**Kick-off: home floor-cleaning robot**

We are to build a round household robot that sweeps, vacuums and wipes in one pass and finds its way with a laser scanner. The customer supplies floor-care machines to a large appliance manufacturer, which reopens the price every year. Wearing bought parts must therefore come from more than one source. Plan for 60,000 robots a year at €75 each ex works, parts and labour.

**What it must do**
- Pass under furniture with 110 mm of clearance and turn between chair legs 350 mm apart.
- Weigh no more than 2.8 kg empty.
- Carry 250 ml (0.25 kg) of water and at least 200 ml of dust.
- Run 150 minutes on the quiet setting, at 15 W on average from a 14.4 V system.
- Reach 7 kPa of suction at the sealed fan.
- Travel at 0.3 m/s and cross door sills of 15 mm.
- Notice furniture at a push of no more than 5 N.
- Survive being set down hard; take 10 g.

Owners must be able to empty the dust, refill the water and take off the wet cloth without turning the robot over. Hair, grit and drips are normal.

**What it must fit**
The charging dock exists. Its two sprung contacts stand 71 mm apart, supply 19 V at 0.6 A, and reach any plate between 8 and 12 mm above the floor. The robot must pass IEC 60335-2-2, and its laser must be class 1.

**Our shop**
We mould plastics and assemble small appliances. The largest press closes with 350 tonnes. Final assembly is by hand, and the line has no curing oven.

The designer's answer:

**What sets the size**

Full of water, the robot weighs at most about 3 kg, so strength is rarely the problem; room is. Under the 110 mm limit I need floor clearance, a brush, a bin and a scanner that sees over everything else. If the scanner's base plate stood on the deck at 76.5 mm, the robot would be 112.5 mm high. I sink the plate to 62 mm, and the top of the turret comes to 98 mm. The guard round the scanner needs posts. Four of them, 3.4 mm wide, each hide about 6° of the view, and I accept that.

In plan, the rubber band on the bumper reaches furthest, bristles aside, to radius 155.6 mm. The axle lies 4 mm behind the body's centre, so the robot turns in a circle of 2 × 159.6 = 319 mm.

**One drawer for dust, water and cloth**

A dust bin that lifts out through the top would be simple, but the wet cloth would stay underneath and the owner would have to turn the robot over. I put dust chamber, filter and tank side by side in one bin that slides out at the rear, with the mop carrier held under it by magnets. The tank is about 5,280 mm² by 50 mm, or 264 ml. Draft, baffle and bosses leave about 255 ml. The dust chamber is about 75 × 59 × 50 mm, or 220 ml.

The drawer has to seal air and water each time it goes home. A silicone lip on the brush housing is bent back 3.3 mm at its foot and 1.7 mm at its top, so it still touches when the brush floats. The blower's foam ring is 6 mm thick and squeezed by 2.3 mm. A pump meters water through a nozzle into the carrier, where the channels fork twice, so the path to each of the four outlets is equally long. A single channel with holes along it would wet the near end first.

**Wheels, sills and grip**

Two driven wheels and a caster let the robot turn on the spot. Fixed wheels would hang in the air once the belly, 10 mm up, rested on a sill. Each wheel therefore sits on an arm 48.6 mm long that swings down 33°, which drops it 25 mm. A spring of 14 N acts 21.7 mm above the pivot: 14 × 21.7 / 48 = 6.3 N at the tyre, or about 7 N with the arm's own weight. I estimate 9 N of robot on each wheel, so the arm normally rests on its stop. It leaves the stop when a wheel pulls more than (9 − 7) × 48 / 40 = 2.4 N, and the body then rises a little.

On carpet I allow a drag of 0.15 × 2.7 kg × 9.81 = 4 N. A brushless motor would last longer, but the price points to a brushed 370 can. It gives 2.5 mN m. Through 65.6:1 and three meshes that is 0.12 N m, or 3.7 N at each tyre and 7.4 N for the pair. At 103 rpm the 65 mm tyre runs at 0.35 m/s. The bridge limits the current, and so the torque to 0.44 N m. That puts 29 N on the last mesh, and 29 / (4.3 × 0.6 × 0.3) = 37 MPa at the PA6 pinion's root. Damp PA6 has little to spare there, so the current limit must stay.

The nose, the bumper strip and the caster's underside are ramped for a 15 mm sill. But the strip's front edge stands at only 14.9 mm, where a square sill can catch it and trip the bumper; its lip must be thinned from below. A square edge of that height meets the tyre 57° round from the floor, and climbing it slowly on friction alone would need a coefficient of about 1.6. I rely on the tread blocks, a run-up and rounded sills. Sills may be square, though, so the tyre's blocks must hook over the edge; their depth and spacing have to be found by trial.

**The brush and its air**

A roller fixed to the chassis would either miss hard floors or dig into carpet. I hang its housing on two pegs, and the roller floats through about 6 mm under its own weight. A brushed 365 motor drives it through 8.5:1 at 1,200 rpm. The guard unclips, and the roller tilts out to be freed of hair. The side brush reaches about 42 mm past the rim on the diagonal; its bristles bend between chair legs. The blower is a bought brushless unit rated at 8 kPa, because a brushed motor would wear quickly at 45,000 rpm.

**Touching furniture**

The bumper covers the front half and floats 4 mm. Its guide pegs sit in V-shaped windows, which turn a side blow into a backward push. A push from the front trips both switches after 1.9 / cos 27° = 2.1 mm. The pegs end the travel; if they give under a hard blow, lugs on the chassis take it at least 0.3 mm before a switch is pressed home. The turret's guard is fixed, so no switch notices a furniture edge that clears the bumper but catches the turret.

**Power and wiring**

The run time asks for 15 W × 2.5 h = 37.5 Wh. Four 18650 cells of 2.6 Ah would give 37.4 Wh, which misses by a hair when new and by more with age. I take cells of 3.2 Ah: they cost more, but are the same size and give 14.4 × 3.2 = 46 Wh. They lie under a hatch behind the caster, to its right. The main board spans the front, away from the tank, with its sockets round the edge. Only like loads share a plug of the same series and pin count, so a motor lead can't go into a sensor's socket. The leads run over the modules, with slack at the wheel arms and the brush.

**What the shop asks of the shapes**

At 60,000 a year, moulds pay for themselves. The chassis covers at most π × 151.6² = 72,200 mm², and at 30 MPa it needs about 220 tonnes, so it can be one piece that carries the wheels, brush, blower, pump and battery. It and most covers are ABS, with 0.6° of draft on deep walls. Gear cases are glass-filled PA6, which holds the shaft distances better. In every mesh acetal runs against PA6. One arm case serves left and right, so one mould does for both. Thread-forming screws go straight into moulded bosses. With no oven, the top panels are located by pegs and held by a cold-setting glue. Foam seals, felt and cloth are cut on steel-rule dies.

**Assembly and service**

Wheel, brush and blower modules are built on the bench and lowered into the chassis, and the hoods cap the pivots. Board and leads follow, then the bin, the upper shell, the bumper and the top panels. The battery goes in near the end, and the side brush is pushed on last. One screw opens the battery hatch. To reach the inside, the bumper comes off first, since its crown overlaps the deck: six screws there and six for the shell.

**Check against the brief**

The model that follows doesn't yet have three changes I call for, to tyres, bumper strip and turret. All hold up its release; so do the missing second makers and the costing.

- Height: met, 98 mm. Turning circle: met, 319 mm, bristles aside.
- Empty mass: met, 2.45 kg.
- Water: met, but 250 ml is nearly the brim. Dust: met by volume, about 220 ml; how much goes in before it blocks the inlet, which lies below half height, is to be tested.
- Run time: met with a new pack, 46 Wh / 15 W = 3.07 h, or 184 minutes. It falls below 150 once the cells have lost about 18% of their capacity.
- Suction: met by the fan's 8 kPa rating; leaks through the bin's seals are to be tested.
- Speed: met, 0.35 m/s.
- Sills of 15 mm: missed at a square edge on friction alone; with blocks that hook and a thinned strip lip, to be tested, and the target I trust least.
- Push on furniture: to be tested at the bumper, where I estimate 3.4 N; missed at the turret, which has no switch. Its guard must float and trip one of its own below 5 N; the springs and the gap to the scanner have to be worked out.
- 10 g: to be tested. It puts about 100 N on each drive wheel.
- Emptying without turning over: met; everything leaves with the bin.
- Hair, grit and drips: to be tested. Brush and caster roller come out for cleaning, the wheel-drop switches are dust-tight, and the tank's valve closes itself.
- Dock: met, with plates at 71 mm centres, 9.6 mm above the floor.
- Second sources: met for wheel and roller motors, bearings and cells. Missed for the blower, the side-brush gear motor, the pump and the scanner, whose mounts are their makers' own. Each of these four needs a second maker who copies its mounts, and its ports, shaft or beam height with them; I have none yet. The filter and the bristles are made to our sizes, and a second maker has still to be found.
- IEC 60335-2-2: to be tested. Laser class: to be confirmed on the scanner, which is bought as a finished unit.
- Presses: met, about 220 of 350 tonnes for the chassis. Line: met for the panels' glue, which sets cold; the paint on oval plate, turret guard and bin latch must dry cold too, or be done outside.
- Cost: not shown; parts and labour must be costed against the €75 before release. Brushed motors, the shared arm case, screws without inserts and one bin for three jobs serve it.

design.py (build123d, millimetres) builds the pieces and their assembly, and ends with product, the parts list, where each made piece names the folder of its shop programs. Its other words: bodies: what moves as one, the first standing still; joins: how the copies of a body hold; joints: a tree, each at 0 in the pose drawn; stops: copies that meet at the end of a range; couples: gears, screws, belts and cables; followers: pushed along until they touch; rolls: how it runs on the floor; springs: their two ends; cables: drawn only; order: each copy with the way it comes from, and how far; show: about six seconds of the product at work; along: threaded on before the wire is fixed; bends: pressed aside as the other moves; limbs: a latch, tab or flap that bends as part of its piece; yearly: how many are made in a year; spec: the ratings, loads, sizes and flows of such a product; drives: what moves each axis; tools: tool points with their payload. Part 1 of 4:

FILE: design.py
"""X points forward, y to the robot's left, z up from the floor."""

import collections
import functools
import math

from build123d import *


def polar(r, angle, about=(0, 0)):
    return (about[0] + r * math.cos(math.radians(angle)), about[1] + r * math.sin(math.radians(angle)))


def both(*spots):
    """Each spot on the left, then its twin on the right."""
    return [(x, side * y) for x, y in spots for side in (1, -1)]


# Mouldings and screws
WALL, SKIN = 2, 2.5  # inner walls, and those of chassis, shell and mop carrier
DRAFT = 0.6
LEAN = math.tan(math.radians(DRAFT))
PLAY = 0.3
PRESS = 0.08
BIG_BOSS, BIG_PILOT, BIG_CLEAR = 6, 2.3, 3.2  # for 2.9 mm thread-forming screws
SMALL_BOSS, SMALL_PILOT, SMALL_CLEAR = 4.8, 1.75, 2.5  # for 2.2 mm thread-forming screws
PEG_D, PEG_L = 3, 3.4
BOARD_T = 1.6

# Body
HEIGHT = 98
TOP = 79
DECK = 76.5
CEILING = DECK - SKIN
SHOULDER = 73.5
SEAM = 18.3
LEDGE = SEAM - WALL
BELLY = 10
FLOOR = BELLY + SKIN
BODY_R, FOOT_R = 151, 151.6  # rear half, at the shoulder and at the seam
FRONT_R, LEDGE_R = 144, 144.6  # the wall behind the bumper, likewise
CHIN_R, KEEL_R = 123, 134.5  # the chin rises between them, and lifts the nose onto a sill
STEP_X = -7
FLOOR_RIBS = [(16, 84.5, -2.8, -1.2), (16, 101, 53.2, 54.8), (15.2, 16.8, -18, 60), (88.2, 89.8, 14, 100)]  # x and y from and to
GRILLE_X, GRILLE_Z, GRILLE_SLOTS, GRILLE_PITCH, GRILLE_SLOT = (-91, -26), 28.5, 8, 5.4, 2.4
BOARD_TOWERS = both((65, 69), (122, 33))
SIDE_TOWERS = both((-13, 135.5))
TOWER_D, TOWER_BORE, TOWER_TOP = 10.6, 7.4, 58
FRONT_NOTCH_Y, FRONT_NOTCH_Z = 82, 70  # for spring, switches, dock receivers and the keys' plug

# Top
PANEL_R, PANEL_FRONT_R, PANEL_BEVEL = 147.7, 135.5, 3
PANEL_STEP = 2
OVAL_X, OVAL_R = (-26, 19), 41
GROOVE_R, GROOVE_END, GROOVE_TIP, GROOVE_DEPTH = (47.5, 54.5), 86, 100, 1.3
HAIRLINE = 0.5
PANEL_PEGS = [(-138, 0), *both((-104, 90), (-30, 135), (-30, 68), (45, 70), (72, 104), (108, 62))]
CENTRE_PEGS = [(OVAL_X[0] - 44.3, 0), (124, 0), *both((-10, 44.3), (78, 36))]
OVAL_PEGS = [(-56, 0), (56, 0), *both((-32, 28))]
BUTTON_X, BUTTON_L, BUTTON_W, BUTTON_R, BUTTON_FOOT = 104, 19, 14, 5.5, 76.9
RESET_AT, RESET_D = (88.5, 0), 1.5
KEY_SPOTS = both((BUTTON_X, BUTTON_L / 2))
KEY_BOARD, KEY_BOARD_TOP = (85, 114, 29), 69.5  # x from, x to, half width
KEY_SCREWS = both((BUTTON_X, 24))
KEY_H, KEY_HEAD, KEY_TRAVEL = 7.3, 2.4, 0.25  # 6 x 6 tactile switch with a square head

# Scanner
SCAN_AT = (15, 0)
TURRET_R, TURRET_DISC_T = 33.6, 0.6
TURRET_WINDOW = (81, 85.4)
TURRET_RING_R = (34.2, 36.2)
TURRET_POSTS, TURRET_POST_W, TURRET_RIB_R = 4, 3.4, 30.4  # each post runs on as a rib inside ring and cap
MOTOR_NOTCH, MOTOR_NOTCH_TOP = (-16, 6, 28, 40), 70  # in the guard's ring, where the roller motor rises as its housing floats
SCAN_BASE, SCAN_BASE_R, SCAN_EAR_R = 62, 32.5, 41
SCAN_SCREWS = [polar(SCAN_EAR_R, 45 + 90 * k) for k in range(4)]
SCAN_BEARING, SCAN_BEARING_Z = (25, 37, 7), 66  # 6805
SCAN_MOTOR_X, SCAN_BELT_Z, SCAN_BELT_D = -48, 69, 1.5
SCAN_PULLEY_R, SCAN_PINION_R = 26, 4  # at the belt's middle

# Bumper
BUMPER_R, BUMPER_Z = 152, (16, 72)
BUMPER_TRAVEL, BUMPER_SWAY = 4, (3, 2.5)  # straight back; back and sideways under a side blow
BUMPER_FOOT_R = 152.6
BUMPER_INNER_R = (149.5, 150.1)  # at its foot and at its top
CROWN_TOP, CROWN_R = 81.5, 140
VISOR_Y, VISOR_Z = 62, 56  # infrared window
STRIP_R, STRIP_T, STRIP_NOSE = 139.5, 3, 1.1  # its underside slopes, and rides up a sill of 15
STRIP_SPIGOT, STRIP_SEAT = (6.4, 17.5), 16.2  # diameter and top of the bosses that locate it in the bumper, and the seat of their screws
BAND_X, BAND_H, BAND_T = 33, 8, 3
BUMPER_BOSS_R, BUMPER_BOSS_TOP = 148.3, 27.5
BUMPER_ANGLES = (14, 48, 84)
BUMPER_SCREWS = both(*[polar(BUMPER_BOSS_R, angle) for angle in BUMPER_ANGLES])
GUIDE_PEGS, GUIDE_D = both(polar(STRIP_R, 76)), 3.6
LEAF_X, LEAF_Z, LEAF_T, LEAF_W, LEAF_R = 127.1, 36, 0.3, 8, 1.6
LEAF_MIDDLE, LEAF_WING, LEAF_ANGLE, LEAF_TAB, LEAF_SCREW = 8, 43.8, 18, 10, 6.5
LEAF_SEAT = LEAF_Z + LEAF_W / 2 + 0.5 + LEAF_R
SWITCH_AT, SWITCH_Z, SWITCH_T, SWITCH_PITCH = (112.5, 57), 22, 6.4, 9.5  # 20 x 10 microswitch
SWITCH_HINGE, SWITCH_FACING, LEVER_ANGLE = (-8.6, 7.6), 27, 12.5
SHELF_GAP, SHELF_T = 11.9, 2.2  # the bumper's shelf stands this far from the switch's holes
BUMPER_STOP_R, BUMPER_STOP_W = 145.6, 25  # the ledge's lugs, which stop the bumper before a switch is pressed home

# Underside
POD_R, POD_ANGLES, POD, POD_Z = 137, (0, 57.5, -57.5), (8, 20, 9), 16.6
POD_LENS = 5
PLATE_AT, PLATE, PLATE_T, PLATE_TAB = (104.5, 35.5), (14, 21), 0.4, 8
PLATE_LEG = PLATE[1] / 2 + 0.9
HATCH_X, HATCH_Y, HATCH_SCREW = (16.6, 94.6), (-61, -19), (91.2, -40)
PACK, PACK_Z, PACK_X = (67.6, 37.4), 13.9, 53
PACK_ROOF, PACK_LEAD, PACK_SOCKET = 51.3, (27, -44), (7.4, 9.7, 2)  # Molex Micro-Fit
CASTER_AT, CASTER_R, CASTER_ROOF = (106, 0), 19, 30
CASTER_BOSS_TOP = 52  # the boss guides the greased stem at its foot and at its top
CASTER_TRAIL, CASTER_D, CASTER_W, CASTER_AXLE = 6, 20, 17, (2.5, 22)
JAW_X, JAW_ROOT, JAW_BARB, JAW_DRAFT = (1, 4.4), 16, 0.4, 3  # the axle's two sprung jaws stand between slits this far ahead of it
CASTER_CONE = ((7, 3), (18.4, 12))  # r and z of the fork's underside, which slides up a sill
CASTER_STEM, STEM_TIP, STEM_HEAD, CASTER_FLOAT = 5, (4, 7), (8, 2), 0.3  # its shoulder seats on the fork, and leaves the swivel that float
SIDE_AT, SIDE_ARMS, SIDE_HUB_R, SIDE_ARM_R, SIDE_REACH = (86, -88), 3, 14, 25, 75
SIDE_Z, SIDE_OFFSET, SIDE_DROOP, SIDE_POSE = (3.5, 8.3), 4, 11, -10
SIDE_SHAFT, SIDE_BARB_Z, TUFT_D, TUFT_ROOT, TUFT_Z = 4, 5.2, 2.4, 6, 5.3
SIDE_EARS, SIDE_EAR_Z = [polar(19, 30), polar(19, 150)], 23

# Gears: module, teeth, profile shift
PINION = (0.5, 12, 0.3)
WHEEL_TRAIN = [(PINION, (0.5, 42, -0.3)), (PINION, (0.5, 54, -0.3)), ((0.6, 12, 0.3), (0.6, 50, -0.3))]
ROLLER_TRAIN = [(PINION, (0.5, 28, -0.3)), ((0.5, 28, -0.3), (0.5, 36, 0.3)), (PINION, (0.5, 34, -0.3))]
WHEEL_AXES = [sum(a[0] * (a[1] + b[1]) / 2 for a, b in WHEEL_TRAIN[:k]) for k in range(4)]
ROLLER_AXES = [sum(a[0] * (a[1] + b[1]) / 2 for a, b in ROLLER_TRAIN[:k]) for k in range(4)]
BACKLASH = 0.1
INNER_PLANE, OUTER_PLANE = (2.5, 6.8), (7.2, 11.5)  # the two gear planes, from the motor's seat
CASE_H, CASE_WALL = 12, 1.8
GEAR_PIN, GEAR_PIN_Z = (2, 12), 0.95
BEARING, BEARING_Z = (10, 19, 5), -3  # 6800
BEARING_BOSS_R, BEARING_BOSS_Z = 11.3, -4.2
Motor = collections.namedtuple("Motor", "d length shaft shaft_length boss boss_height thread pitch holes")
WHEEL_MOTOR = Motor(24.4, 30.8, 2, 7, 6.45, 1.6, 3, 0.5, both((0, 8.5)))  # size 370: two M3 holes 17 apart
ROLLER_MOTOR = Motor(27.7, 32.6, 2.3, 11.5, 10, 2.6, 2.5, 0.45, both((0, 8)))  # size 365: two M2.5 holes 16 apart
MOTOR_THREAD_DEPTH = 3.8

# Drive wheels
TYRE_R, TYRE_Z, TREAD_DEPTH, TREAD_BLOCKS, TREAD_GROOVE = 32.5, (-20, -1), 2.2, 30, 1.8
HUB_R, WHEEL_SQUARE = 28, 6.4
ARM_Y, ARM_TILT, ARM_DROP = 110, 9, 33
PIVOT_X, PIVOT_Z = 44, TYRE_R + WHEEL_AXES[3] * math.sin(math.radians(ARM_TILT))
AXLE_X = PIVOT_X - WHEEL_AXES[3] * math.cos(math.radians(ARM_TILT))
ARM_ROOM = (12.5, 16.4)
ARM_EARS = [*both((24, 17.7)), (WHEEL_AXES[3] + 19.6, 0)]
HORN, HORN_R, HORN_PIN, HORN_TOP = polar(23, 80), 2.8, 4, 9
TRUNNION_D, SLEEVE_L = 7, 24
WELL_X, WELL_Y, HOOD_TOP = (-39, 59), (89, 125), 69
WELL_SIDE = WELL_Y[1] + PLAY - LEAN * (PIVOT_Z - SEAM)  # the outer wall's inner face at the seam
WHEEL_OPENING = [(-37.5, 89), (42.5, 89), (42.5, 123.5), (41, WELL_SIDE), (-22.3, WELL_SIDE), (-23.5, 123.5), (-23.5, 110.5), (-37.5, 110.5)]
HOOD_SCREWS = [(64.8, 93), (-44.8, 117), (22, 130.8)]
SPRING_D, SPRING_WIRE, SPRING_Y = 7, 0.9, 116.3  # 14 N, which put 7 N on the tyre, and leave the arm on its stop when it drives without mop and water
ANCHOR_X, ANCHOR, ANCHOR_FOOT, ANCHOR_WEB = -35.6, (4.6, 3.2), 57.8, (10.8, 4.4)  # the spring's post: rear, section, foot and the web under it; the hood props its tip
DROP_AT, DROP_Z, DROP_LUG = (29.5, 99.3), 56.2, 8  # wheel-drop switch under the hood's roof, and its lugs' distance behind its holes
DROP_CAM, DROP_CAM_ANGLE = (21, 2.4, 7), 117  # reach, thickness and width of the arm's fin, which trips it 5 mm before the end of the drop
CAM_BAY = (WELL_X[1] - 1, 64.8, ARM_Y - DROP_CAM[2] - 0.8, ARM_Y + 0.8)  # room for the idle fin

# Main brush
ROLLER_X, ROLLER_Z, ROLLER_R = -12, 17.5, 17.5
CORE_R, CORE_Y, ROLLER_SQUARE, JOURNAL_D = 9, (-68.5, 63.3), 5.6, 5
SQUARE_FLATS, SQUARE_L = 5.4, 7.9
FIN_T, FIN_Z, FIN_SPAN, FIN_SKEW = 1.5, (8.8, 16.6), 63, -4.5
TUNNEL_R, TUNNEL_Y, TUNNEL_FOOT = 19.5, (-73.8, 69), 9
FLOAT_AT, FLOAT, SAG = (-45, 28), 9, 1.5  # the housing's pivot, and the degrees that it rises and sinks
FLOAT_PEG, FLOAT_BAR, FLOAT_Y, EAR_Y = 4.4, 6.8, 91, (63.3, 68)
THROAT_X, THROAT_Y, THROAT_Z, SPIGOT, SPIGOT_L = -52.4, (-14, 34), (22, 35), 1.4, 3
THROAT_PRESS, THROAT_FLARE = (3.3, 1.7), 3  # the bin bends the seal's lip back this far at its foot and its top, more than the housing's float and the latch's play take away
DRIVE_ANGLE = 40
DRIVE_ROOM = (12, 9.8)
DRIVE_EARS, DRIVE_LUGS = [(-15.1, 0), (10, -14.6), (36, 13)], [(23, -19.7), (27.4, 22)]
CAP_W, CAP_Y = 12, (-77.5, -70.3)
BRUSH_OPENING = (-50.5, 14.3, -79.2, 86.2)
GUARD_X, GUARD_Y, GUARD_Z = (-49.5, 12), (-78, 85), 4
MOUTH_X, MOUTH_Y, BAR_Y = (-27.5, 4), 67, 23.5
LATCH_Y, LATCH_X, LATCH_W, LATCH_T = (38, 63), -40, 16, 1.4
LATCH_ROOT, LATCH_BOW, LATCH_Z = -33.7, 19, 13
TONGUE_Y, TONGUE_W, TONGUE_X, TONGUE_Z = 52, 8, (8, 10.4, 12.2), (11.2, 13)  # the guard's front tongues: rear and front of the post, tip
SADDLE_TOP = 12.5  # of the guard's saddles round the roller's two bearings
LIP_X, LIP, LIP_SLOPE = -34, (11, 133, 1), 13
FELT, FELT_AT = (28, 7, 1), (-17, 73.3)
STOP_RIB_Y, FEET_Y = -55, (-69, 66.9)

# Bin and tank
BIN_R, BIN_Y, BIN_Z, BIN_LID = 151.1, 107, (BELLY + 0.05, 62.5), 64.5
BIN_FRONT, BIN_STEP, BIN_NOSE = -58, -88, (-80, 42)
FASCIA_Y, FASCIA_TOP = 66, 70.8
BIN_WAIST, BIN_HEEL = (56, 0.4), (30, 1.6, 2.5)  # height and depth of the step in its rear face; y, width and height of the bevel at its foot
BIN_LEAD, TRAY_R, TRAY_T = 2, 139.5, 1.8  # lead-in at its front edges, and the bay's floor that it slides on
RAIL_END, RAIL = -128, (3, 2)  # guide rail along that floor
BAFFLE_Y = -74
FLAP, FLAP_TOP, FLAP_ROOT, FLAP_SWING, FLAP_SEAT = (52, 23, 0.5), 43, 5, 70, 1
FILTER_X, FILTER_Y, SPONGE_T, PLEATS = (-134, -91), (42, 58), 3, 15
FILTER_SEAL_Y, FILTER_GROOVE, FILTER_JAMB = (49, 53), 1.8, -134.4
HATCHWAY_X, HATCHWAY_Y, LID_SEAL = (-135.5, -90, -64), (-15, 37, 59), (1.5, 0.5)  # the seal's width as fitted, and its squeeze
LID_T, LID_LAP, LID_TONGUES, LID_TONGUE_W, LOOP_L = 1.8, 1.8, (-122, -100), 8, 3
LID_CATCH_X, LID_BEAM, LID_SLOT, LID_BARB = -92, (36, 1.6), 1.4, 0.8
FILL_AT, FILL_D = (-108, -44), 14
VALVE_AT, VALVE_D = (-97, 17.5), 7  # y, z
GRIP_Y, GRIP_Z, GRIP_X, GRIP_TRAVEL = 16.3, (38, 59), -137.5, 3
GRIP_POCKET, GRIP_SPRING_X, GRIP_SPRING_D, GRIP_SPRING_WIRE = 19.3, -143.5, 6, 0.6
GRIP_LIP_X, GRIP_LIP = -149.9, (17.4, 2.4)  # a fingertip hooks behind it to draw the bin
HOOK_X, HOOK_Y, HOOK_TOP, HOOK_RAMP = (-148.2, -141.3), 6, 73.2, 25  # 0.2 clear of the shell's rim, 0.55 at its tip
HOOK_PLAY = 0.15  # to the front of its slot, where it bears as the seals push the bin out
TAIL_X, TAIL_Z, TAIL_D, TAIL_W, TAIL_PIN = -144.5, 4.8, 9, 12, (2, 18)
MAGNET, BIN_MAGNET, MOP_MAGNET = (6, 3), (-64.5, -50), (-48, 102)

# Mop
MOP_R, MOP_X, MOP_NOTCH, MOP_TAIL = 153, -35, (-52, -81, 87), (-138, 13)
CLOTH_T, CARRIER_TOP = 3, 7.9
MOP_POSTS, MOP_POST_D, MOP_SEAT = [*both((-108, 66)), (-98, 14)], 9.4, 1  # each holds a magnet this deep
TAPE, HOOK_T, LOOP_T = (16, 44), 0.9, 0.5
TAPE_SPOTS, RIM_TAPE = [(-62.5, 0), *both((-62.5, 56), (-45, 114), (-126, 34))], (139, 142)  # along the leading edge and at the tail; radius and angle on the rim
CHANNEL_X, CHANNEL, CHANNEL_WALL, OUTLET_PITCH, OUTLET_D = -78, (2.4, 1.4), 1.8, 70, 1
COVER_Z = CLOTH_T + SKIN + CHANNEL[1]
COVER_TONGUE = 0.3  # enters the channels, and locates the cover for its weld
CUP_D, CUP_SQUEEZE = 9.6, 0.35  # the seal between carrier and drip nozzle

# Blower, pump, speaker, boards
BLOWER_Y, BLOWER_Z, BLOWER_X, BLOWER_R, BLOWER_INLET = 74, 42, (-84, -64), 28, 26
GASKET_W, GASKET_T, GASKET_SQUEEZE = 4, 6, 2.3  # soft closed-cell foam, which follows the bin through its play
BLOWER_FEET, BLOWER_FOOT_Z = [(-58, 55), (-58, 93)], 19
NOZZLE_X, NOZZLE_Z, NOZZLE_Y = (-82, -66), (52, 68), 110
PUMP_SCREWS, PUMP_EAR_Z = [(-66, -109.5), (-48.6, -100)], 18
DRIP_AT, PUMP_OUT_Z, HOSE = (CHANNEL_X, -117), 25, (2.5, 4.5)
NIPPLE_D = 3.1
SPEAKER_AT, SPEAKER_D = (-61, -124, 44), 28
MAIN_REAR, MAIN_FRONT, MAIN_Y = 68, 132, 75
MAIN_BOARD = both((MAIN_REAR, 63.5), (58, 63.5), (58, MAIN_Y), (106, MAIN_Y), (MAIN_FRONT, 42))
MAIN_SCREWS = [(84, -24), (84, -56)]
PLUG_Z, LANE_Z, LOOP_Z = TOWER_TOP + BOARD_T + 2.6, 56, 26
PLUG_DEPTH = 3  # of the crimp contacts behind a socket's mouth
PLUGS = {  # side-entry sockets on the main board: x and y of the mouth, the way it faces, pins, series; only like loads share a housing
    **{name: (MAIN_REAR, y, 180, pins, series) for name, y, pins, series in (
        ("right wheel", -56.3, 5, "PH"), ("battery", PACK_LEAD[1], 3, "Micro-Fit"), ("pump", -34.5, 2, "PH"), ("speaker", -27.3, 2, "PicoBlade"), ("bin sensor", -19, 3, "PicoBlade"),
        ("scanner", -8.7, 3, "PH"), ("scanner motor", 0, 2, "PH"), ("blower", 10, 4, "PH"), ("mop sensor", 20.3, 3, "PicoBlade"), ("roller", 29.5, 2, "VH"),
        ("navigation", 41, 5, "PicoBlade"), ("left wheel", 55, 5, "PH"))},
    **{f"{hand} {name}": (x, side * MAIN_Y, side * 90, pins, "PicoBlade") for hand, side in (("left", 1), ("right", -1))
       for name, x, pins in (("drop switch", 73, 3), ("floor sensor", 93, 4), ("bump switch", 101, 3))},
    "dock": (82.5, MAIN_Y, 90, 3, "XH"),
    "side brush": (84, -MAIN_Y, -90, 2, "XH"),
    "front floor sensor": (MAIN_FRONT, 0, 0, 4, "PicoBlade"),
    "keys": (116.4, 61.8, 38.2, 6, "PH"),
}
KEY_PLUG = (92, KEY_BOARD[2], KEY_BOARD_TOP + 1.6)
NAV_BOARD, NAV_Z, NAV_SOCKET = (20, 80, 4, 44), 18.5, (50, 41)
NAV_SCREWS = [(x, y) for x in (NAV_BOARD[0] + 3.5, NAV_BOARD[1] - 3.5) for y in (NAV_BOARD[2] + 3.5, NAV_BOARD[3] - 3.5)]
HALL = (10, 8, 2.5)


# Sketches and features that the pieces share


def rect(x0, x1, y0, y1, r=0):
    with BuildSketch() as sketch:
        with Locations(((x0 + x1) / 2, (y0 + y1) / 2)):
            RectangleRounded(abs(x1 - x0), abs(y1 - y0), r) if r else Rectangle(abs(x1 - x0), abs(y1 - y0))
    return sketch.sketch


def rects(w, h, *spots, r=0):
    with BuildSketch() as sketch:
        with Locations(*(spots or [(0, 0)])):
            RectangleRounded(w, h, r) if r else Rectangle(w, h)
    return sketch.sketch


def discs(d, *spots):
    with BuildSketch() as sketch:
        with Locations(*(spots or [(0, 0)])):
            Circle(d / 2)
    return sketch.sketch


def outline(*corners, r=0):
    left_turning = sum(a[0] * b[1] - a[1] * b[0] for a, b in zip(corners, corners[1:] + corners[:1])) > 0
    with BuildSketch() as sketch:
        Polygon(*(corners if left_turning else corners[::-1]), align=None)
        if r:
            fillet(sketch.vertices(), r)
    return sketch.sketch


def belt_shape(a, ra, b, rb):
    """Two circles and the tangents that join them."""
    way, spread = math.degrees(math.atan2(b[1] - a[1], b[0] - a[0])), math.degrees(math.acos((ra - rb) / math.dist(a, b)))
    with BuildSketch() as sketch:
        with BuildLine():
            ThreePointArc(polar(ra, way + spread, a), polar(ra, way + 180, a), polar(ra, way - spread, a))
            Line(polar(ra, way - spread, a), polar(rb, way - spread, b))
            ThreePointArc(polar(rb, way - spread, b), polar(rb, way, b), polar(rb, way + spread, b))
            Line(polar(rb, way + spread, b), polar(ra, way + spread, a))
        make_face()
    return sketch.sketch


def drafted(sketch, start, end, draft=DRAFT, on=Plane.XY):
    """The sketch drawn from start to end along the plane's normal, narrowing by the draft on its way."""
    solids = []
    for face in sketch.faces():
        face, way = face if face.normal_at().Z > 0 else -face, Vector(0, 0, abs(end - start))
        solid = Solid.extrude_taper(face, way, draft) if draft else Solid.extrude(face, way)
        solids.append(on.offset(start).location * (solid if end > start else solid.mirror(Plane.XY)))
    return solids


def pad(sketch, start, end, draft=DRAFT, on=Plane.XY):
    add(drafted(sketch, start, end, draft, on))


def pocket(sketch, start, end, draft=DRAFT, on=Plane.XY):
    add(drafted(sketch, start, end, draft, on), mode=Mode.SUBTRACT)


def trim(sketch, start, end, draft=DRAFT, on=Plane.XY):
    add(drafted(sketch, start, end, draft, on), mode=Mode.INTERSECT)


def holes(d, spots, start, end, on=Plane.XY):
    pocket(discs(d, *spots), start, end, 0, on)


def bosses(d, pilot, spots, foot, top, depth):
    """Screw bosses from foot to top, each with a pilot hole of that depth and a lead-in."""
    way = math.copysign(1, foot - top)
    pad(discs(d + 2 * LEAN * abs(top - foot), *spots), foot, top)
    pocket(discs(pilot + 0.06, *spots), top, top + way * depth, 0.52)
    pocket(discs(pilot + 0.6, *spots), top, top + way * 0.4, 40)


def turned(*profile, at=(0, 0), mode=Mode.ADD, on=Plane.XY):
    """Revolves corners (r, z) about the plane's normal through at; the seam lies on the robot's left."""
    solid = Solid.revolve((Plane.YZ * outline(*profile)).face(), 360, Axis.Z)
    add(on.location * Pos(*at) * solid, mode=mode)


ACROSS = Plane(origin=(0, 0, 0), x_dir=(1, 0, 0), z_dir=(0, -1, 0))  # sketches in x and z; its normal points to the right
ALONG = Plane.YZ  # sketches in y and z; its normal points forward


def across(sketch, y0, y1, mode=Mode.ADD):
    """Extrudes a sketch in x and z from y0 to y1."""
    add(drafted(sketch, -y0, -y1, 0, ACROSS), mode=mode)


def gear_outline(gear, phase=0):
    """Involute teeth of 20 degrees; one tooth points along x, turned on by phase pitches."""
    module, teeth, shift = gear
    pitch, pressure = module * teeth / 2, math.radians(20)
    base, tip, root = pitch * math.cos(pressure), pitch + module * (0.95 + shift), pitch - module * (1.25 - shift)
    thick = module * (math.pi / 2 + 2 * shift * math.tan(pressure)) - BACKLASH / 2

    def half(r):
        roll = math.acos(min(base / r, 1))
        return math.degrees(thick / 2 / pitch + math.tan(pressure) - pressure - math.tan(roll) + roll)

    flank, step = (root, (max(root, base) + tip) / 2, tip), 360 / teeth
    with BuildSketch() as sketch:
        edges = []
        for middle in [(k + phase) * step for k in range(teeth)]:
            rising, falling = [polar(r, middle - half(r)) for r in flank], [polar(r, middle + half(r)) for r in flank[::-1]]
            edges += [Edge.make_three_point_arc(*rising), Edge.make_line(rising[2], falling[0]), Edge.make_three_point_arc(*falling)]
            edges.append(Edge.make_line(falling[2], polar(root, middle + step - half(root))))
        add(Face(Wire(edges)))
    return sketch.sketch


def root_radius(gear):
    return gear[0] * (gear[1] / 2 - 1.25 + gear[2])


# Chassis and covers

REAR_HALF = (-200, STEP_X, -200, 200)
POD_PLACES = [Rot(0, 0, angle) * Pos(POD_R, 0) for angle in POD_ANGLES]
SWITCH_PEGS = both(polar(SWITCH_PITCH / 2, SWITCH_FACING - 90, SWITCH_AT))
SWITCH_SCREWS = both(polar(SWITCH_PITCH / 2, SWITCH_FACING + 90, SWITCH_AT))
SIDE_SCREWS = [(SIDE_AT[0] + x, SIDE_AT[1] + y) for x, y in SIDE_EARS]
TOWERS = BOARD_TOWERS + SIDE_TOWERS
DROP_PEG, DROP_SCREW = (polar(SWITCH_PITCH / 2, way, DROP_AT) for way in (-90, 90))


def pods(grow=0):
    """The three floor sensors in plan."""
    return Sketch() + [place * rects(POD[0] + 2 * grow, POD[1] + 2 * grow, r=1 + grow) for place in POD_PLACES]


def boss_ways(angles):
    """The room that the bumper's bosses move in."""
    return Sketch() + [Rot(0, 0, side * angle) * rect(BUMPER_BOSS_R - 7.5, 160, -7.4, 7.4) for angle in angles for side in (1, -1)]


def bumper_stops():
    """A lug before each bump switch takes the blow on the bumper's wall."""
    return discs(2 * BUMPER_STOP_R) & Sketch() + [Rot(0, 0, side * SWITCH_FACING) * rect(STRIP_R, 160, -BUMPER_STOP_W / 2, BUMPER_STOP_W / 2) for side in (1, -1)]


def guide_windows():
    """Each lets a peg of the bumper strip move back and sideways; its V front turns a side blow backward, and centres the bumper again."""
    back, aside = BUMPER_SWAY
    with BuildSketch() as windows:
        with Locations(*GUIDE_PEGS):
            add(outline((0, 0), (-back, aside), (-BUMPER_TRAVEL, 0), (-back, -aside)))
        offset(amount=GUIDE_D / 2 + 0.05)
    return windows.sketch


def bin_plan(grow=0, rim=BIN_R):
    side, front, step, right, left = BIN_Y + grow, BIN_FRONT + grow, BIN_STEP + grow, BIN_NOSE[0] - grow, BIN_NOSE[1] + grow
    corners = (-170, -side), (step, -side), (step, right), (front, right), (front, left), (step, left), (step, side), (-170, side)
    return outline(*corners, r=3) & discs(2 * rim)


@functools.cache
def dish(inset=0):
    """The underside's form, or with an inset the room in it."""
    low, top = BELLY + inset, SEAM + inset
    with BuildPart() as form:
        turned((0, low), (146 - inset / 2, low), (FOOT_R - inset, LEDGE + inset / 3), (FOOT_R - inset, top), (0, top))
        trim(rect(-200, STEP_X - inset, -200, 200), top, low)
        turned((0, low), (CHIN_R - inset / 4, low), (KEEL_R - inset / 4, LEDGE + inset), (KEEL_R - inset / 4, top), (0, top))
        pad(discs(2 * (SIDE_HUB_R + 2 - 0.8 * inset), *both(SIDE_AT)), top, low, 5)
    return form.part


@functools.cache
def chassis_hollows():
    """What opens downward in the chassis: screw towers, caster well and battery bay."""
    with BuildPart() as hollows:
        pad(discs(TOWER_BORE, *TOWERS), BELLY - 1, TOWER_TOP - WALL)
        turned((0, BELLY - 1), (CASTER_R + 1.7, BELLY - 1), (CASTER_R + 1.3, CASTER_ROOF), (0, CASTER_ROOF), at=CASTER_AT)
        pad(rect(*HATCH_X, *HATCH_Y, 5), BELLY - 1, FLOOR, 0)
        pad(rect(HATCH_X[0] + 1.8, HATCH_X[1] - 7, HATCH_Y[0] + 1.4, HATCH_Y[1] - 1.4, 1.2), FLOOR, PACK_ROOF)
        pad(rect(HATCH_X[1] - 8, HATCH_X[1], HATCH_SCREW[1] - 4.5, HATCH_SCREW[1] + 4.5), FLOOR, FLOOR + 1.6, 0)
        pad(rect(HATCH_X[0], HATCH_X[0] + 3, HATCH_SCREW[1] - 7, HATCH_SCREW[1] + 7), FLOOR, FLOOR + 1.8, 0)
    return hollows.part


def cam_bay(grow=0):
    x0, x1, y0, y1 = CAM_BAY
    return rect(x0, x1 + grow, y0 - grow, y1 + grow, 1 + grow / 2)


def anchor(grow=0):
    """The spring's post, rounded at both ends."""
    long, r = ANCHOR[0], ANCHOR[1] / 2
    return belt_shape((ANCHOR_X + r, SPRING_Y), r + grow, (ANCHOR_X + long - r, SPRING_Y), r + grow)


@functools.cache
def wheel_well():
    """Walls round one wheel, the saddles of its arm, the spring's anchor and one saddle of the brush housing."""
    (x0, x1), (y0, y1) = WELL_X, WELL_Y
    with BuildPart() as well:
        pad(rect(x0 - WALL - PLAY, x1 + WALL + PLAY, y0 - WALL, y1 + WALL + PLAY, 3), BELLY, PIVOT_Z)
        pad(rect(FLOAT_AT[0] - 4.6, x0 - 1, y0 - WALL, FLOAT_Y + WALL, 0.8), BELLY, FLOAT_AT[1] + 6)
        pad(Sketch() + [belt_shape((x, y), 3, (min(max(x, x0), x1), min(y, y1)), 2.9) for x, y in HOOD_SCREWS], BELLY, PIVOT_Z)
        bosses(BIG_BOSS - 1, BIG_PILOT, HOOD_SCREWS, BELLY, PIVOT_Z, 20)
        pad(cam_bay(1.8), BELLY, PIVOT_Z)
        pocket(rect(x0 - PLAY, x1 + PLAY, y0 - PLAY, y1 + PLAY, 1.2), PIVOT_Z, BELLY)
        pocket(cam_bay(), PIVOT_Z, BELLY)
        pad(rects(*ANCHOR_WEB, (x0 - 0.2 + ANCHOR_WEB[0] / 2, SPRING_Y)), BELLY, ANCHOR_FOOT)
        pad(rects(3, ANCHOR_WEB[1], (x0, SPRING_Y)), BELLY, PIVOT_Z)
        pad(anchor(0.05), ANCHOR_FOOT, HOOD_TOP + 1.2)
        chamfer(well.edges().group_by(Axis.Z)[-1], 0.7)
        across(discs(2 * (ARM_ROOM[0] + CASE_WALL), (PIVOT_X, PIVOT_Z)), y0 - 3, y0 + 1, Mode.SUBTRACT)
        across(discs(TRUNNION_D + PLAY, (PIVOT_X, PIVOT_Z)), y1 - 1, y1 + 3, Mode.SUBTRACT)
        across(belt_shape(FLOAT_AT, FLOAT_PEG / 2 + 0.1, (FLOAT_AT[0], FLOAT_AT[1] + 9), FLOAT_PEG / 2 + 0.2), y0 - 3, FLOAT_Y + 0.2, Mode.SUBTRACT)
    return well.part


def bin_bay():
    """The walls that guide the bin, with notches for the two air ports and the water port."""
    with BuildPart() as bay:
        pad(bin_plan(3, 148.3), BELLY, BIN_LID - 1)
        pocket(bin_plan(0.4, 160), BIN_LID, BELLY)
        pocket(rect(BIN_FRONT - 1, BIN_FRONT + 5, THROAT_Y[0] - 9.5, BIN_NOSE[1] + 4), BIN_LID, FLOOR + 0.6)
        for y, z, r in ((BLOWER_Y, BLOWER_Z, BLOWER_INLET / 2 + GASKET_W + 0.5), (*VALVE_AT, 5.2)):
            pocket(belt_shape((y, z), r, (y, TOP), r + 0.6), BIN_STEP - 1, BIN_STEP + 4, 0, ALONG)
    return bay.part


def bay_opening():
    return drafted(bin_plan(0.4 - LEAN * (BIN_LID - SEAM), 160), SEAM, BELLY)


def bin_tray():
    """The bay's floor, with a ramp at its mouth, the guide rail, and slots for the mop's posts."""
    low, (wide, high), slot = BELLY - TRAY_T, RAIL, MOP_POST_D / 2 + 0.6
    with BuildPart() as tray:
        turned((0, low), (TRAY_R - 0.5, low), (TRAY_R, low + 0.3), (TRAY_R, BELLY), (0, BELLY))
        trim(bin_plan(3, 160), low, BELLY, 0)
        with BuildPart(mode=Mode.PRIVATE) as ramp:
            turned((TRAY_R - 4, BELLY), (TRAY_R + 4, BELLY - TRAY_T), (TRAY_R + 4, BELLY))
            trim(bin_plan(-1, 160), low, BELLY, 0)
        add(ramp.part, mode=Mode.SUBTRACT)
        pocket(Sketch() + [belt_shape((x, y), slot, (x - 50, y), slot + 2) for x, y in MOP_POSTS], low, BELLY, 0)
        pad(outline((RAIL_END, -0.5), (RAIL_END + 6, -wide / 2), (BIN_FRONT + 1, -wide / 2), (BIN_FRONT + 1, wide / 2), (RAIL_END + 6, wide / 2), (RAIL_END, 0.5)), BELLY, BELLY + high, 0)
    return tray.part


def unit_seats():
    """Bosses, pegs and cradles of the bought units, and the drip nozzle."""
    with BuildPart() as seats:
        bosses(SMALL_BOSS, SMALL_PILOT, NAV_SCREWS, FLOOR, NAV_Z, 6.2)
        bosses(SMALL_BOSS, SMALL_PILOT, PUMP_SCREWS, FLOOR, PUMP_EAR_Z, 6.2)
        bosses(BIG_BOSS, BIG_PILOT, BLOWER_FEET, FLOOR, BLOWER_FOOT_Z, 7.6)
        bosses(BIG_BOSS, BIG_PILOT, SIDE_SCREWS, FLOOR, SIDE_EAR_Z, 7.6)
        bosses(SMALL_BOSS, SMALL_PILOT, SWITCH_SCREWS, FLOOR, SWITCH_Z, 7.6)
        pad(discs(4.2, *SWITCH_PEGS), FLOOR, SWITCH_Z)
        pad(discs(2.2, *SWITCH_PEGS), SWITCH_Z, SWITCH_Z + 3, 1)
        pad(discs(NIPPLE_D, DRIP_AT), FLOOR, FLOOR + 5, 0)
        x, y, z = SPEAKER_AT
        pad(rect(x - 16, x + 16, y - 2.3, y + LEAN * (z - FLOOR)), FLOOR, z + 9)
        pad(rect(x - 1.2, x + 1.2, y, y + 4), FLOOR, z - SPEAKER_D / 2 - 0.1)
        across(belt_shape((x, z), SPEAKER_D / 2 - 2, (x, z + 20), SPEAKER_D / 2 - 1.7), y - 3, y + 1, Mode.SUBTRACT)
    return seats.part


@functools.cache
def make_chassis():
    with BuildPart() as chassis:
        add(dish() - dish(SKIN))
        add([wheel_well(), wheel_well().mirror(Plane.XZ)])
        pad(discs(TOWER_D, *TOWERS), BELLY, TOWER_TOP)
        add(bin_bay())
        turned((0, BELLY), (CASTER_R + 3.7, BELLY), (CASTER_R + 3.3, CASTER_ROOF + WALL), (0, CASTER_ROOF + WALL), at=CASTER_AT)
        add(unit_seats())
        for rib in FLOOR_RIBS:
            pad(rect(*rib), FLOOR, FLOOR + 4.5)
        # What stands in the dish is cut back to the dish's form
        add(drafted(discs(330), 0, SEAM, 0)[0] - dish(), mode=Mode.SUBTRACT)
        pad(discs(2 * LEDGE_R) & rect(STEP_X - 1, 200, -200, 200) - discs(2 * KEEL_R - 1.6) - discs(2 * SIDE_HUB_R + 1, *both(SIDE_AT)), LEDGE, SEAM, 0)
        pad(bumper_stops(), LEDGE, SEAM, 0)
        pocket(boss_ways(BUMPER_ANGLES) + guide_windows(), SEAM, LEDGE, 0)
        # Floor sensor cups
        pad(pods(1.6), SEAM, POD_Z - 1.1)
        pad(pods(1.6) & discs(2 * POD_R + 2), SEAM, SEAM + 2.8, 0)
        pocket(pods(0.1), SEAM + 3, POD_Z, 0)
        holes(5, [tuple((place * Pos(0, y)).position)[:2] for place in POD_PLACES for y in (POD_LENS, -POD_LENS)], BELLY, POD_Z)
        # The swelling round the side brush and the one beside the roller's bearing
        add(drafted(discs(52, SIDE_AT), BELLY, SIDE_Z[1] + 0.5, 82)[0] & extrude(dish().faces().sort_by(Axis.Z)[0], BELLY, mode=Mode.PRIVATE))
        across(discs(28, (ROLLER_X, BELLY + 12.4)) & rect(-30, 10, 0, BELLY), -WELL_Y[0], BRUSH_OPENING[2])
        # The caster's boss, the seat of the bumper spring, and the battery bay
        pad(discs(CASTER_STEM + 4.2, CASTER_AT), CASTER_ROOF + WALL, CASTER_BOSS_TOP)
        pad(rect(LEAF_X - 2.1, LEAF_X - 0.05, -LEAF_MIDDLE + 1, LEAF_MIDDLE - 1), CASTER_ROOF + WALL, LEAF_Z + LEAF_W / 2)
        bosses(BIG_BOSS, BIG_PILOT, [(LEAF_X - LEAF_SCREW, 0)], CASTER_ROOF + WALL, LEAF_SEAT, 9.8)
        pad(rect(HATCH_X[0] + 0.1, HATCH_X[1] - 5.1, HATCH_Y[0] - 0.6, HATCH_Y[1] + 0.6, 3), FLOOR, PACK_ROOF + WALL)
        pad(rect(HATCH_X[0] - 1.6, HATCH_X[1] + 1.6, HATCH_Y[0] - 1.6, HATCH_Y[1] + 1.6, 4) - rects(6, 15, (HATCH_X[0] - 2.5, HATCH_SCREW[1])), FLOOR, FLOOR + 3.4, 0)
        pad(discs(SMALL_BOSS + 0.4, HATCH_SCREW), FLOOR, FLOOR + 9)
        add(chassis_hollows(), mode=Mode.SUBTRACT)
        holes(SMALL_PILOT, [HATCH_SCREW], FLOOR, FLOOR + 7.8)
        holes(BIG_CLEAR, TOWERS, TOWER_TOP, TOWER_TOP - WALL)
        holes(CASTER_STEM + 0.2, [CASTER_AT], CASTER_BOSS_TOP, CASTER_ROOF)
        pocket(discs(CASTER_STEM + 0.2 + 2 * LEAN * (CASTER_BOSS_TOP - CASTER_ROOF - WALL), CASTER_AT), CASTER_BOSS_TOP, CASTER_ROOF + WALL)
        holes(13, [PACK_LEAD], PACK_ROOF + WALL, PACK_ROOF)
        bosses(SMALL_BOSS, SMALL_PILOT, MAIN_SCREWS, PACK_ROOF + WALL, TOWER_TOP, 5.7)
        # Openings in the floor
        add(bay_opening(), mode=Mode.SUBTRACT)
        pocket(outline(*WHEEL_OPENING) + outline(*[(x, -y) for x, y in WHEEL_OPENING]), SEAM, BELLY)
        for side in (1, -1):  # hollows in the chin for the arms' lower horns
            across(discs(2 * math.hypot(*HORN) + HORN_PIN + 1.2, (PIVOT_X, PIVOT_Z)) & rect(PIVOT_X - 3, WELL_X[1] - 1, 0, PIVOT_Z), side * (ARM_Y + 3), side * (ARM_Y + HORN_TOP + 0.6), Mode.SUBTRACT)
        pocket(rect(*BRUSH_OPENING, 0.8), FLOOR, 0, 0)
        holes(7, [SIDE_AT], FLOOR, 0)
        holes(1.5, [DRIP_AT], FLOOR + 5, BELLY)
        pocket(rects(PLATE_TAB + 0.4, 1.4, *both(*[(PLATE_AT[0], PLATE_AT[1] + way * PLATE_LEG) for way in (1, -1)])), FLOOR, BELLY, 0)
        add(bin_tray())
    return chassis.part


@functools.cache
def shell_room():
    with BuildPart() as room:
        turned((0, SEAM - 1), (FOOT_R - SKIN, SEAM - 1), (BODY_R - SKIN, SHOULDER), (BODY_R - SKIN - 0.5, CEILING), (0, CEILING))
        trim(rect(-200, STEP_X - SKIN, -200, 200), SEAM - 1, TOP)
        turned((0, SEAM - 1), (LEDGE_R - SKIN, SEAM - 1), (FRONT_R - SKIN, SHOULDER), (FRONT_R - SKIN - 0.5, CEILING), (0, CEILING))
    return room.part


@functools.cache
def shell_notches():
    """Openings from the skirt's rim: for the bin, behind the bumper's middle, and for its bosses."""
    with BuildPart() as notches:
        pad(rect(-200, -99, -BIN_Y - 0.85, BIN_Y + 0.85), SEAM - 1, BIN_LID + PLAY)
        pad(rect(-200, -100, -FASCIA_Y - 0.9, FASCIA_Y + 0.9), SEAM - 1, FASCIA_TOP + PLAY)
        pad(rect(100, 200, -FRONT_NOTCH_Y, FRONT_NOTCH_Y), SEAM - 1, FRONT_NOTCH_Z)
        pad(boss_ways(BUMPER_ANGLES[1:]), SEAM - 1, BUMPER_BOSS_TOP + 4)
    return notches.part


def grille():
    return rects(GRILLE_X[1] - GRILLE_X[0], GRILLE_SLOT, *[(sum(GRILLE_X) / 2, GRILLE_Z + k * GRILLE_PITCH) for k in range(GRILLE_SLOTS)], r=0.5)


def tongue(r, end=200):
    """The strip that runs from behind the turret to the front."""
    return belt_shape((OVAL_X[0], 0), r, (end, 0), r)


def groove(grow=0):
    """The U groove's outer edge; its legs run out to points."""
    wide, narrow = GROOVE_R[1] + grow, GROOVE_R[0] + grow
    return tongue(wide) & outline((-90, -60), (GROOVE_END, -60), (GROOVE_END, -wide), (GROOVE_TIP, -narrow), (GROOVE_TIP, narrow), (GROOVE_END, wide), (GROOVE_END, 60), (-90, 60))


def floated(x, z, angle=FLOAT):
    """Where a point of the brush housing lies when it has floated up."""
    return polar(math.dist((x, z), FLOAT_AT), math.degrees(math.atan2(z - FLOAT_AT[1], x - FLOAT_AT[0])) + angle, FLOAT_AT)


@functools.cache
def make_upper_shell():
    with BuildPart() as shell:
        turned((0, SEAM), (FOOT_R, SEAM), (BODY_R, SHOULDER), (BODY_R - 1.6, TOP - 0.4), (PANEL_R + 0.4, TOP - 0.4), (PANEL_R + 0.3, DECK), (0, DECK))
        trim(rect(*REAR_HALF), SEAM, TOP)
        turned((0, SEAM), (LEDGE_R, SEAM), (FRONT_R, SHOULDER), (FRONT_R - 1.4, DECK), (0, DECK))
        add(shell_room(), mode=Mode.SUBTRACT)
        add(shell_notches(), mode=Mode.SUBTRACT)
        across(grille(), BIN_Y + 4, 160, Mode.SUBTRACT)
        across(grille(), -160, -BIN_Y - 4, Mode.SUBTRACT)
        pad(groove(-0.15) - tongue(GROOVE_R[0] + 0.15), DECK, TOP - GROOVE_DEPTH, 0)
        # Bosses, ribs and stops under the deck
        bosses(BIG_BOSS, BIG_PILOT, BOARD_TOWERS, CEILING, TOWER_TOP + BOARD_T, 14)
        bosses(BIG_BOSS, BIG_PILOT, SIDE_TOWERS, CEILING, TOWER_TOP, 15.5)
        bosses(BIG_BOSS, BIG_PILOT, [(SCAN_AT[0] + x, y) for x, y in SCAN_SCREWS], CEILING, SCAN_BASE + 2 * WALL, 9.6)
        bosses(SMALL_BOSS, SMALL_PILOT, KEY_SCREWS, CEILING, KEY_BOARD_TOP, 5.7)
        pad(rect(-124, BIN_FRONT - 3, -73, -71.4) + rect(-124, BIN_STEP - 3, 71.4, 73), CEILING, BIN_LID + PLAY)
        x, z = floated(ROLLER_X, ROLLER_Z)
        pad(rects(10, 2.2, (x, STOP_RIB_Y)), CEILING, z + TUNNEL_R + CASE_WALL)
        pad(rects(2.2, 10, (x, STOP_RIB_Y)), CEILING, z + TUNNEL_R + CASE_WALL)
        holes(2 * TURRET_RING_R[1] + 0.4, [SCAN_AT], DECK, CEILING)
        pocket(rects(BUTTON_W + 3, 2 * BUTTON_L + 1, (BUTTON_X, 0), r=2), DECK, DECK - 0.5, 0)
        holes(8, KEY_SPOTS, DECK, CEILING)
        holes(3, [RESET_AT], DECK, CEILING)
        holes(PEG_D + PLAY, PANEL_PEGS + CENTRE_PEGS + OVAL_PEGS, DECK, CEILING)
    return shell.part


def panel_blank():
    """The whole top: round at the rear, stepped in and bevelled behind the bumper."""
    with BuildPart() as blank:
        turned((0, DECK), (PANEL_R, DECK), (PANEL_R - 0.05, TOP - 0.4), (PANEL_R - 0.45, TOP), (0, TOP))
        trim(outline((-160, -160), (STEP_X - 9, -160), (PANEL_STEP + 3, -131), (PANEL_STEP + 3, 131), (STEP_X - 9, 160), (-160, 160)), DECK, TOP, 0)
        turned((0, DECK), (PANEL_FRONT_R, DECK), (PANEL_FRONT_R, TOP - 1.4), (PANEL_FRONT_R - PANEL_BEVEL, TOP), (0, TOP))
    return blank.part


def pegs(spots):
    pad(discs(PEG_D, *spots), DECK, CEILING, 0)
    pad(discs(PEG_D, *spots), CEILING, DECK - PEG_L, 20)


def make_top_panel():
    with BuildPart() as panel:
        add(panel_blank())
        pocket(groove() + tongue(GROOVE_R[0] + HAIRLINE), DECK, TOP, 0)
        pegs(PANEL_PEGS)
    return panel.part


def oval(grow=0):
    return belt_shape((OVAL_X[0], 0), OVAL_R + grow, (OVAL_X[1], 0), OVAL_R + grow)

def make_centre_panel():
    with BuildPart() as panel:
        add(panel_blank())
        trim(tongue(GROOVE_R[0]), DECK, TOP, 0)
        pocket(oval(0.2), DECK, TOP, 0)
        pocket(rects(BUTTON_W + 0.5, 2 * BUTTON_L + 0.5, (BUTTON_X, 0), r=BUTTON_R + 0.25), DECK, TOP, 0)
        pocket(rects(BUTTON_W + 2.8, 24, (BUTTON_X, 0)), DECK, TOP - 0.8, 0)
        holes(RESET_D, [RESET_AT], DECK, TOP)
        pegs(CENTRE_PEGS)
    return panel.part


def make_oval_plate():
    with BuildPart() as plate:
        pad(oval(), DECK, TOP + 0.3, 0)
        chamfer(plate.edges().group_by(Axis.Z)[-1], 0.5)
        holes(2 * TURRET_RING_R[1] + 0.4, [SCAN_AT], DECK, TOP + 1)
        pegs(OVAL_PEGS)
    return plate.part


def make_button():
    """One half of the twin button, about its switch."""
    head = KEY_BOARD_TOP + KEY_H
    with BuildPart() as button:
        pad(rects(BUTTON_W, 2 * BUTTON_L, (0, -BUTTON_L / 2), r=BUTTON_R) & rect(-10, 10, 0.2 - BUTTON_L / 2, 20), BUTTON_FOOT, TOP + 0.2, 0)
        chamfer(button.edges().group_by(Axis.Z)[-1], 0.3)
        pad(rects(BUTTON_W + 2, 8, (0, -2)), BUTTON_FOOT, BUTTON_FOOT + 1, 0)  # flanges, which the centre panel traps
        pad(discs(5.6), BUTTON_FOOT, head - 2.4, 0)
        pocket(rects(KEY_HEAD - PRESS, KEY_HEAD - PRESS), head - 2.4, head, 0)
    return button.part


@functools.cache
def turret_room():
    """The inside of the turret guard, with notches for the scanner's belt and for the roller motor."""
    (low, high), foot = TURRET_WINDOW, SCAN_BASE + WALL
    with BuildPart() as room:
        turned((0, foot), (TURRET_RING_R[0], foot), (TURRET_RING_R[0] - 0.2, low), (0, low))
        turned((0, low), (TURRET_R - 1.7, low), (TURRET_R - 1.9, HEIGHT - 2.4), (0, HEIGHT - 2.4))
        pocket(Sketch() + [Rot(0, 0, k * 360 / TURRET_POSTS) * rect(TURRET_RIB_R, 40, -TURRET_POST_W / 2, TURRET_POST_W / 2) for k in range(TURRET_POSTS)], HEIGHT - 2.4, foot)
        pad(rect(-45, -15, -21, 21), foot, SCAN_BELT_Z + 3)
        pad(rect(*MOTOR_NOTCH), foot, MOTOR_NOTCH_TOP)
    return room.part


def make_turret_guard():
    (low, high), foot, top = TURRET_WINDOW, SCAN_BASE + WALL, HEIGHT - TURRET_DISC_T
    with BuildPart() as guard:
        turned((0, foot), (TURRET_RING_R[1], foot), (TURRET_RING_R[1] - 0.2, low - 0.5), (TURRET_RING_R[1] - 0.7, low), (0, low))
        turned((0, high), (TURRET_R + 0.2, high), (TURRET_R + 0.1, high + 7), (TURRET_R - 0.2, high + 7.3), (TURRET_R - 0.3, top), (0, top))
        post = Plane.XZ * outline((TURRET_RIB_R, low - 1), (TURRET_RING_R[1] - 0.5, low - 1), (TURRET_RING_R[1] - 0.8, high + 1), (TURRET_R - 0.5, high + 4), (TURRET_RIB_R, high + 4))
        for k in range(TURRET_POSTS):
            extrude(Rot(0, 0, k * 360 / TURRET_POSTS) * post, TURRET_POST_W / 2, both=True)
        pad(Sketch() + [belt_shape(spot, 4.2, (0.8 * spot[0], 0.8 * spot[1]), 5) for spot in SCAN_SCREWS], foot, foot + WALL, 0)
        add(turret_room(), mode=Mode.SUBTRACT)
        holes(BIG_CLEAR, SCAN_SCREWS, foot, foot + WALL)
    return guard.part


def make_turret_disc():
    with BuildPart() as disc:
        pad(discs(2 * TURRET_R), 0, TURRET_DISC_T, 0)
    return disc.part


def make_battery_hatch():
    (x0, x1), (y0, y1), (x, y) = HATCH_X, HATCH_Y, HATCH_SCREW
    with BuildPart() as hatch:
        pad(rect(x0 + PLAY, x1 - PLAY, y0 + PLAY, y1 - PLAY, 4.7), FLOOR, BELLY, 0)
        pad(rect(x1 - 6.6, x1 - PLAY, y - 4.2, y + 4.2), FLOOR, FLOOR + 1.6, 0)
        across(outline((x0 - 2, FLOOR + 0.2), (x0 + PLAY, FLOOR + 0.2), (x0 + PLAY, FLOOR), (x0 + 2.4, FLOOR), (x0 + 2.4, FLOOR + 1.5), (x0 - 2, FLOOR + 1.5)), y - 6.5, y + 6.5)
        holes(4.6, [HATCH_SCREW], BELLY, FLOOR + 0.1)
        holes(SMALL_CLEAR, [HATCH_SCREW], BELLY, FLOOR + 2)
    return hatch.part


def make_battery_pad():
    with BuildPart() as foam:
        pad(rects(PACK[0] - 12, PACK[1] - 10, r=2), 0, 2, 0)
    return foam.part


def charging_plate(folded):
    """The plate's underside lies on z = 0; its two tabs pass through the floor and are folded over."""
    t, leg, top = PLATE_T, PLATE_LEG, PLATE_T + SKIN
    corners = [(leg, t / 2), (leg, top + t / 2), (leg - 3, top + t / 2)] if folded else [(leg, t / 2), (leg, top + t / 2 + 3 - 1.5 * t * (2 - math.pi / 2))]
    with BuildPart() as plate:
        with BuildSketch(Plane.YZ):
            with BuildLine():
                FilletPolyline(*[(-y, z) for y, z in corners[::-1]], *corners, radius=1.5 * t)
                offset(amount=t / 2, side=Side.BOTH, kind=Kind.INTERSECTION)
            make_face()
        extrude(amount=PLATE_TAB / 2, both=True)
        pad(rects(*PLATE, r=1), 0, t, 0)
    return plate.part


def make_charging_plate():
    return charging_plate(True)


# Bumper

FRONT_HALF = (0, 200, -200, 200)
SHELF_Z = SWITCH_Z + (SWITCH_T - SHELF_T) / 2


def shelves(grow=0):
    """They press the switches' levers. A blow from the front trips both, one from a side only the switch of that side."""
    return Sketch() + [Pos(x, y) * Rot(0, 0, side * SWITCH_FACING) * rect(SHELF_GAP - grow, 24.3, side * (2.4 - grow), side * (9.4 + grow)) for side, (x, y) in zip((1, -1), both(SWITCH_AT))]


def make_bumper():
    low, high = BUMPER_Z
    with BuildPart() as bumper:
        turned((BUMPER_INNER_R[0], low), (BUMPER_FOOT_R, low), (BUMPER_R, high), (BUMPER_INNER_R[1], high))
        trim(rect(*FRONT_HALF), low, high)
        pocket(rect(100, 200, -VISOR_Y - PLAY, VISOR_Y + PLAY), high, VISOR_Z)
        pad(discs(5, *BUMPER_SCREWS), low, BUMPER_BOSS_TOP)
        pad(shelves(), SHELF_Z, SHELF_Z + SHELF_T, 0)
        holes(STRIP_SPIGOT[0] + 0.1, BUMPER_SCREWS, low, STRIP_SPIGOT[1])
        pocket(discs(SMALL_PILOT + 0.1, *BUMPER_SCREWS), low, BUMPER_BOSS_TOP - 1, 0.52)
    return bumper.part


def bumper_end():
    """The slanted ends of the crown."""
    return outline((0.6, -160), (200, -160), (200, 160), (0.6, 160), (0.6, 148), (8, 137), (8, -137), (0.6, -148))


def make_bumper_crown():
    """The glossy lip along the bumper's top; it is infrared-clear, and its visor is the dock receivers' window."""
    seam, inner = BUMPER_Z[1], BUMPER_INNER_R[1]
    with BuildPart() as crown:
        turned((inner - 0.05, seam), (BUMPER_R, seam), (149, CROWN_TOP - 2), (147.6, CROWN_TOP - 0.5), (145.5, CROWN_TOP), (CROWN_R + 1, CROWN_TOP), (CROWN_R + 0.1, CROWN_TOP - 0.8),
               (CROWN_R, DECK + PLAY), (CROWN_R + 1.8, DECK + PLAY), (CROWN_R + 1.9, CROWN_TOP - WALL), (146, CROWN_TOP - WALL), (147.4, CROWN_TOP - 3), (inner - 1.5, seam + 2),
               (inner - 1.4, seam - 4), (inner - 0.15, seam - 4))
        trim(bumper_end(), 0, HEIGHT, 0)
        with BuildPart(mode=Mode.PRIVATE) as visor:
            turned((inner - 0.15, VISOR_Z), (BUMPER_R + 0.17, VISOR_Z), (BUMPER_R, seam), (inner - 0.4, seam))
            trim(rect(100, 200, -VISOR_Y, VISOR_Y), seam, VISOR_Z)
        add(visor.part)
    return crown.part


def make_bumper_strip():
    high = BUMPER_Z[0]
    with BuildPart() as strip:
        turned((STRIP_R, high), (STRIP_R, high - STRIP_T), (STRIP_R + 2.5, high - STRIP_T), (BUMPER_FOOT_R, high - STRIP_NOSE), (BUMPER_FOOT_R, high))
        trim(rect(*FRONT_HALF), 0, high, 0)
        pocket(pods(2.2 + BUMPER_TRAVEL), 0, high, 0)
        pocket(discs(2 * (SIDE_HUB_R + 2.4 + BUMPER_TRAVEL), *both(SIDE_AT)), 0, high, 0)
        pad(discs(GUIDE_D + 0.6, *GUIDE_PEGS), high, high - STRIP_T, 0)
        pad(discs(GUIDE_D, *GUIDE_PEGS), high, SEAM - 0.2, 0)
        pad(discs(STRIP_SPIGOT[0], *BUMPER_SCREWS), high, STRIP_SPIGOT[1], 0)
        holes(4.5, BUMPER_SCREWS, 0, STRIP_SEAT)
        holes(SMALL_CLEAR, BUMPER_SCREWS, 0, STRIP_SPIGOT[1])
    return strip.part


def make_bumper_band():
    low, high = BUMPER_Z[0], BUMPER_Z[0] + BAND_H
    with BuildPart() as band:
        r = BUMPER_FOOT_R
        turned((r, low), (r + BAND_T - 1, low), (r + BAND_T - 0.1, low + 1), (r + BAND_T, high - 1), (r + BAND_T - 1, high), (r - LEAN * BAND_H, high))
        trim(rect(BAND_X, 200, -200, 200), high, low)
    return band.part


def bent_strip(straight, angle, length):
    """Section of a leaf's flange: a straight from the middle, a bend of that angle, and a leg."""
    way = math.copysign(1, angle)
    centre = (straight, LEAF_T + LEAF_R if way > 0 else -LEAF_R)
    arcs = [[polar(r, -90 * way + angle * k / 2, centre) for k in range(3)] for r in (LEAF_R, LEAF_R + LEAF_T)]
    with BuildSketch() as sketch:
        with BuildLine():
            for arc in arcs:
                ThreePointArc(*arc)
            Polyline(arcs[0][2], polar(length, angle, arcs[0][2]), polar(length, angle, arcs[1][2]), arcs[1][2])
            Polyline(arcs[0][0], (0, arcs[0][0][1]), (0, arcs[1][0][1]), arcs[1][0])
        make_face()
    return sketch.sketch


def make_bumper_spring():
    """A V leaf with a tab for its screw."""
    with BuildPart() as leaf:
        pad(bent_strip(LEAF_MIDDLE, LEAF_ANGLE, LEAF_WING), -LEAF_W / 2, LEAF_W / 2, 0, Plane.YZ)
        mirror(about=Plane.XZ)
        across(bent_strip(LEAF_W / 2 + 0.5, -90, LEAF_TAB - LEAF_R), -LEAF_W / 2, LEAF_W / 2)
        holes(BIG_CLEAR, [(0, -LEAF_SCREW)], 0, 10, Plane.YZ)
    return leaf.part


# Gear cases and gears. z runs outward from the motor's seat, x from the motor to the output
# Teeth, pins and journals get a synthetic grease for plastics before the covers go on


def gear_case(axes, room, ears, motor):
    (small, large), end = room, (axes[3], 0)
    pins = [(x, 0) for x in axes[1:3]]
    pad(belt_shape((0, 0), small + CASE_WALL, end, large + CASE_WALL), 0, CASE_H)
    pad(discs(SMALL_BOSS + 0.4, *ears), 0, CASE_H)
    pocket(belt_shape((0, 0), small + 0.1, end, large + 0.1), CASE_H, WALL)
    pad(discs(2 * BEARING_BOSS_R, end), 0, BEARING_BOSS_Z)
    pad(discs(4.4, *pins), WALL, INNER_PLANE[0] - 0.15, 0)
    holes(BEARING[1] + PLAY, [end], WALL, INNER_PLANE[0])  # the bearing's way in, past the nearest pin's boss
    pocket(discs(BEARING[1] - 0.005, end), WALL, BEARING_Z, 0.52)
    holes(BEARING[1] - 3, [end], BEARING_Z, BEARING_BOSS_Z)
    holes(GEAR_PIN[0] + 0.04, pins, INNER_PLANE[0], GEAR_PIN_Z)
    holes(motor.boss + 0.15, [(0, 0)], 0, WALL)
    holes(motor.thread + 0.2, motor.holes, 0, WALL)
    pocket(discs(SMALL_PILOT + 0.08, *ears), CASE_H, 1.5, 0.52)
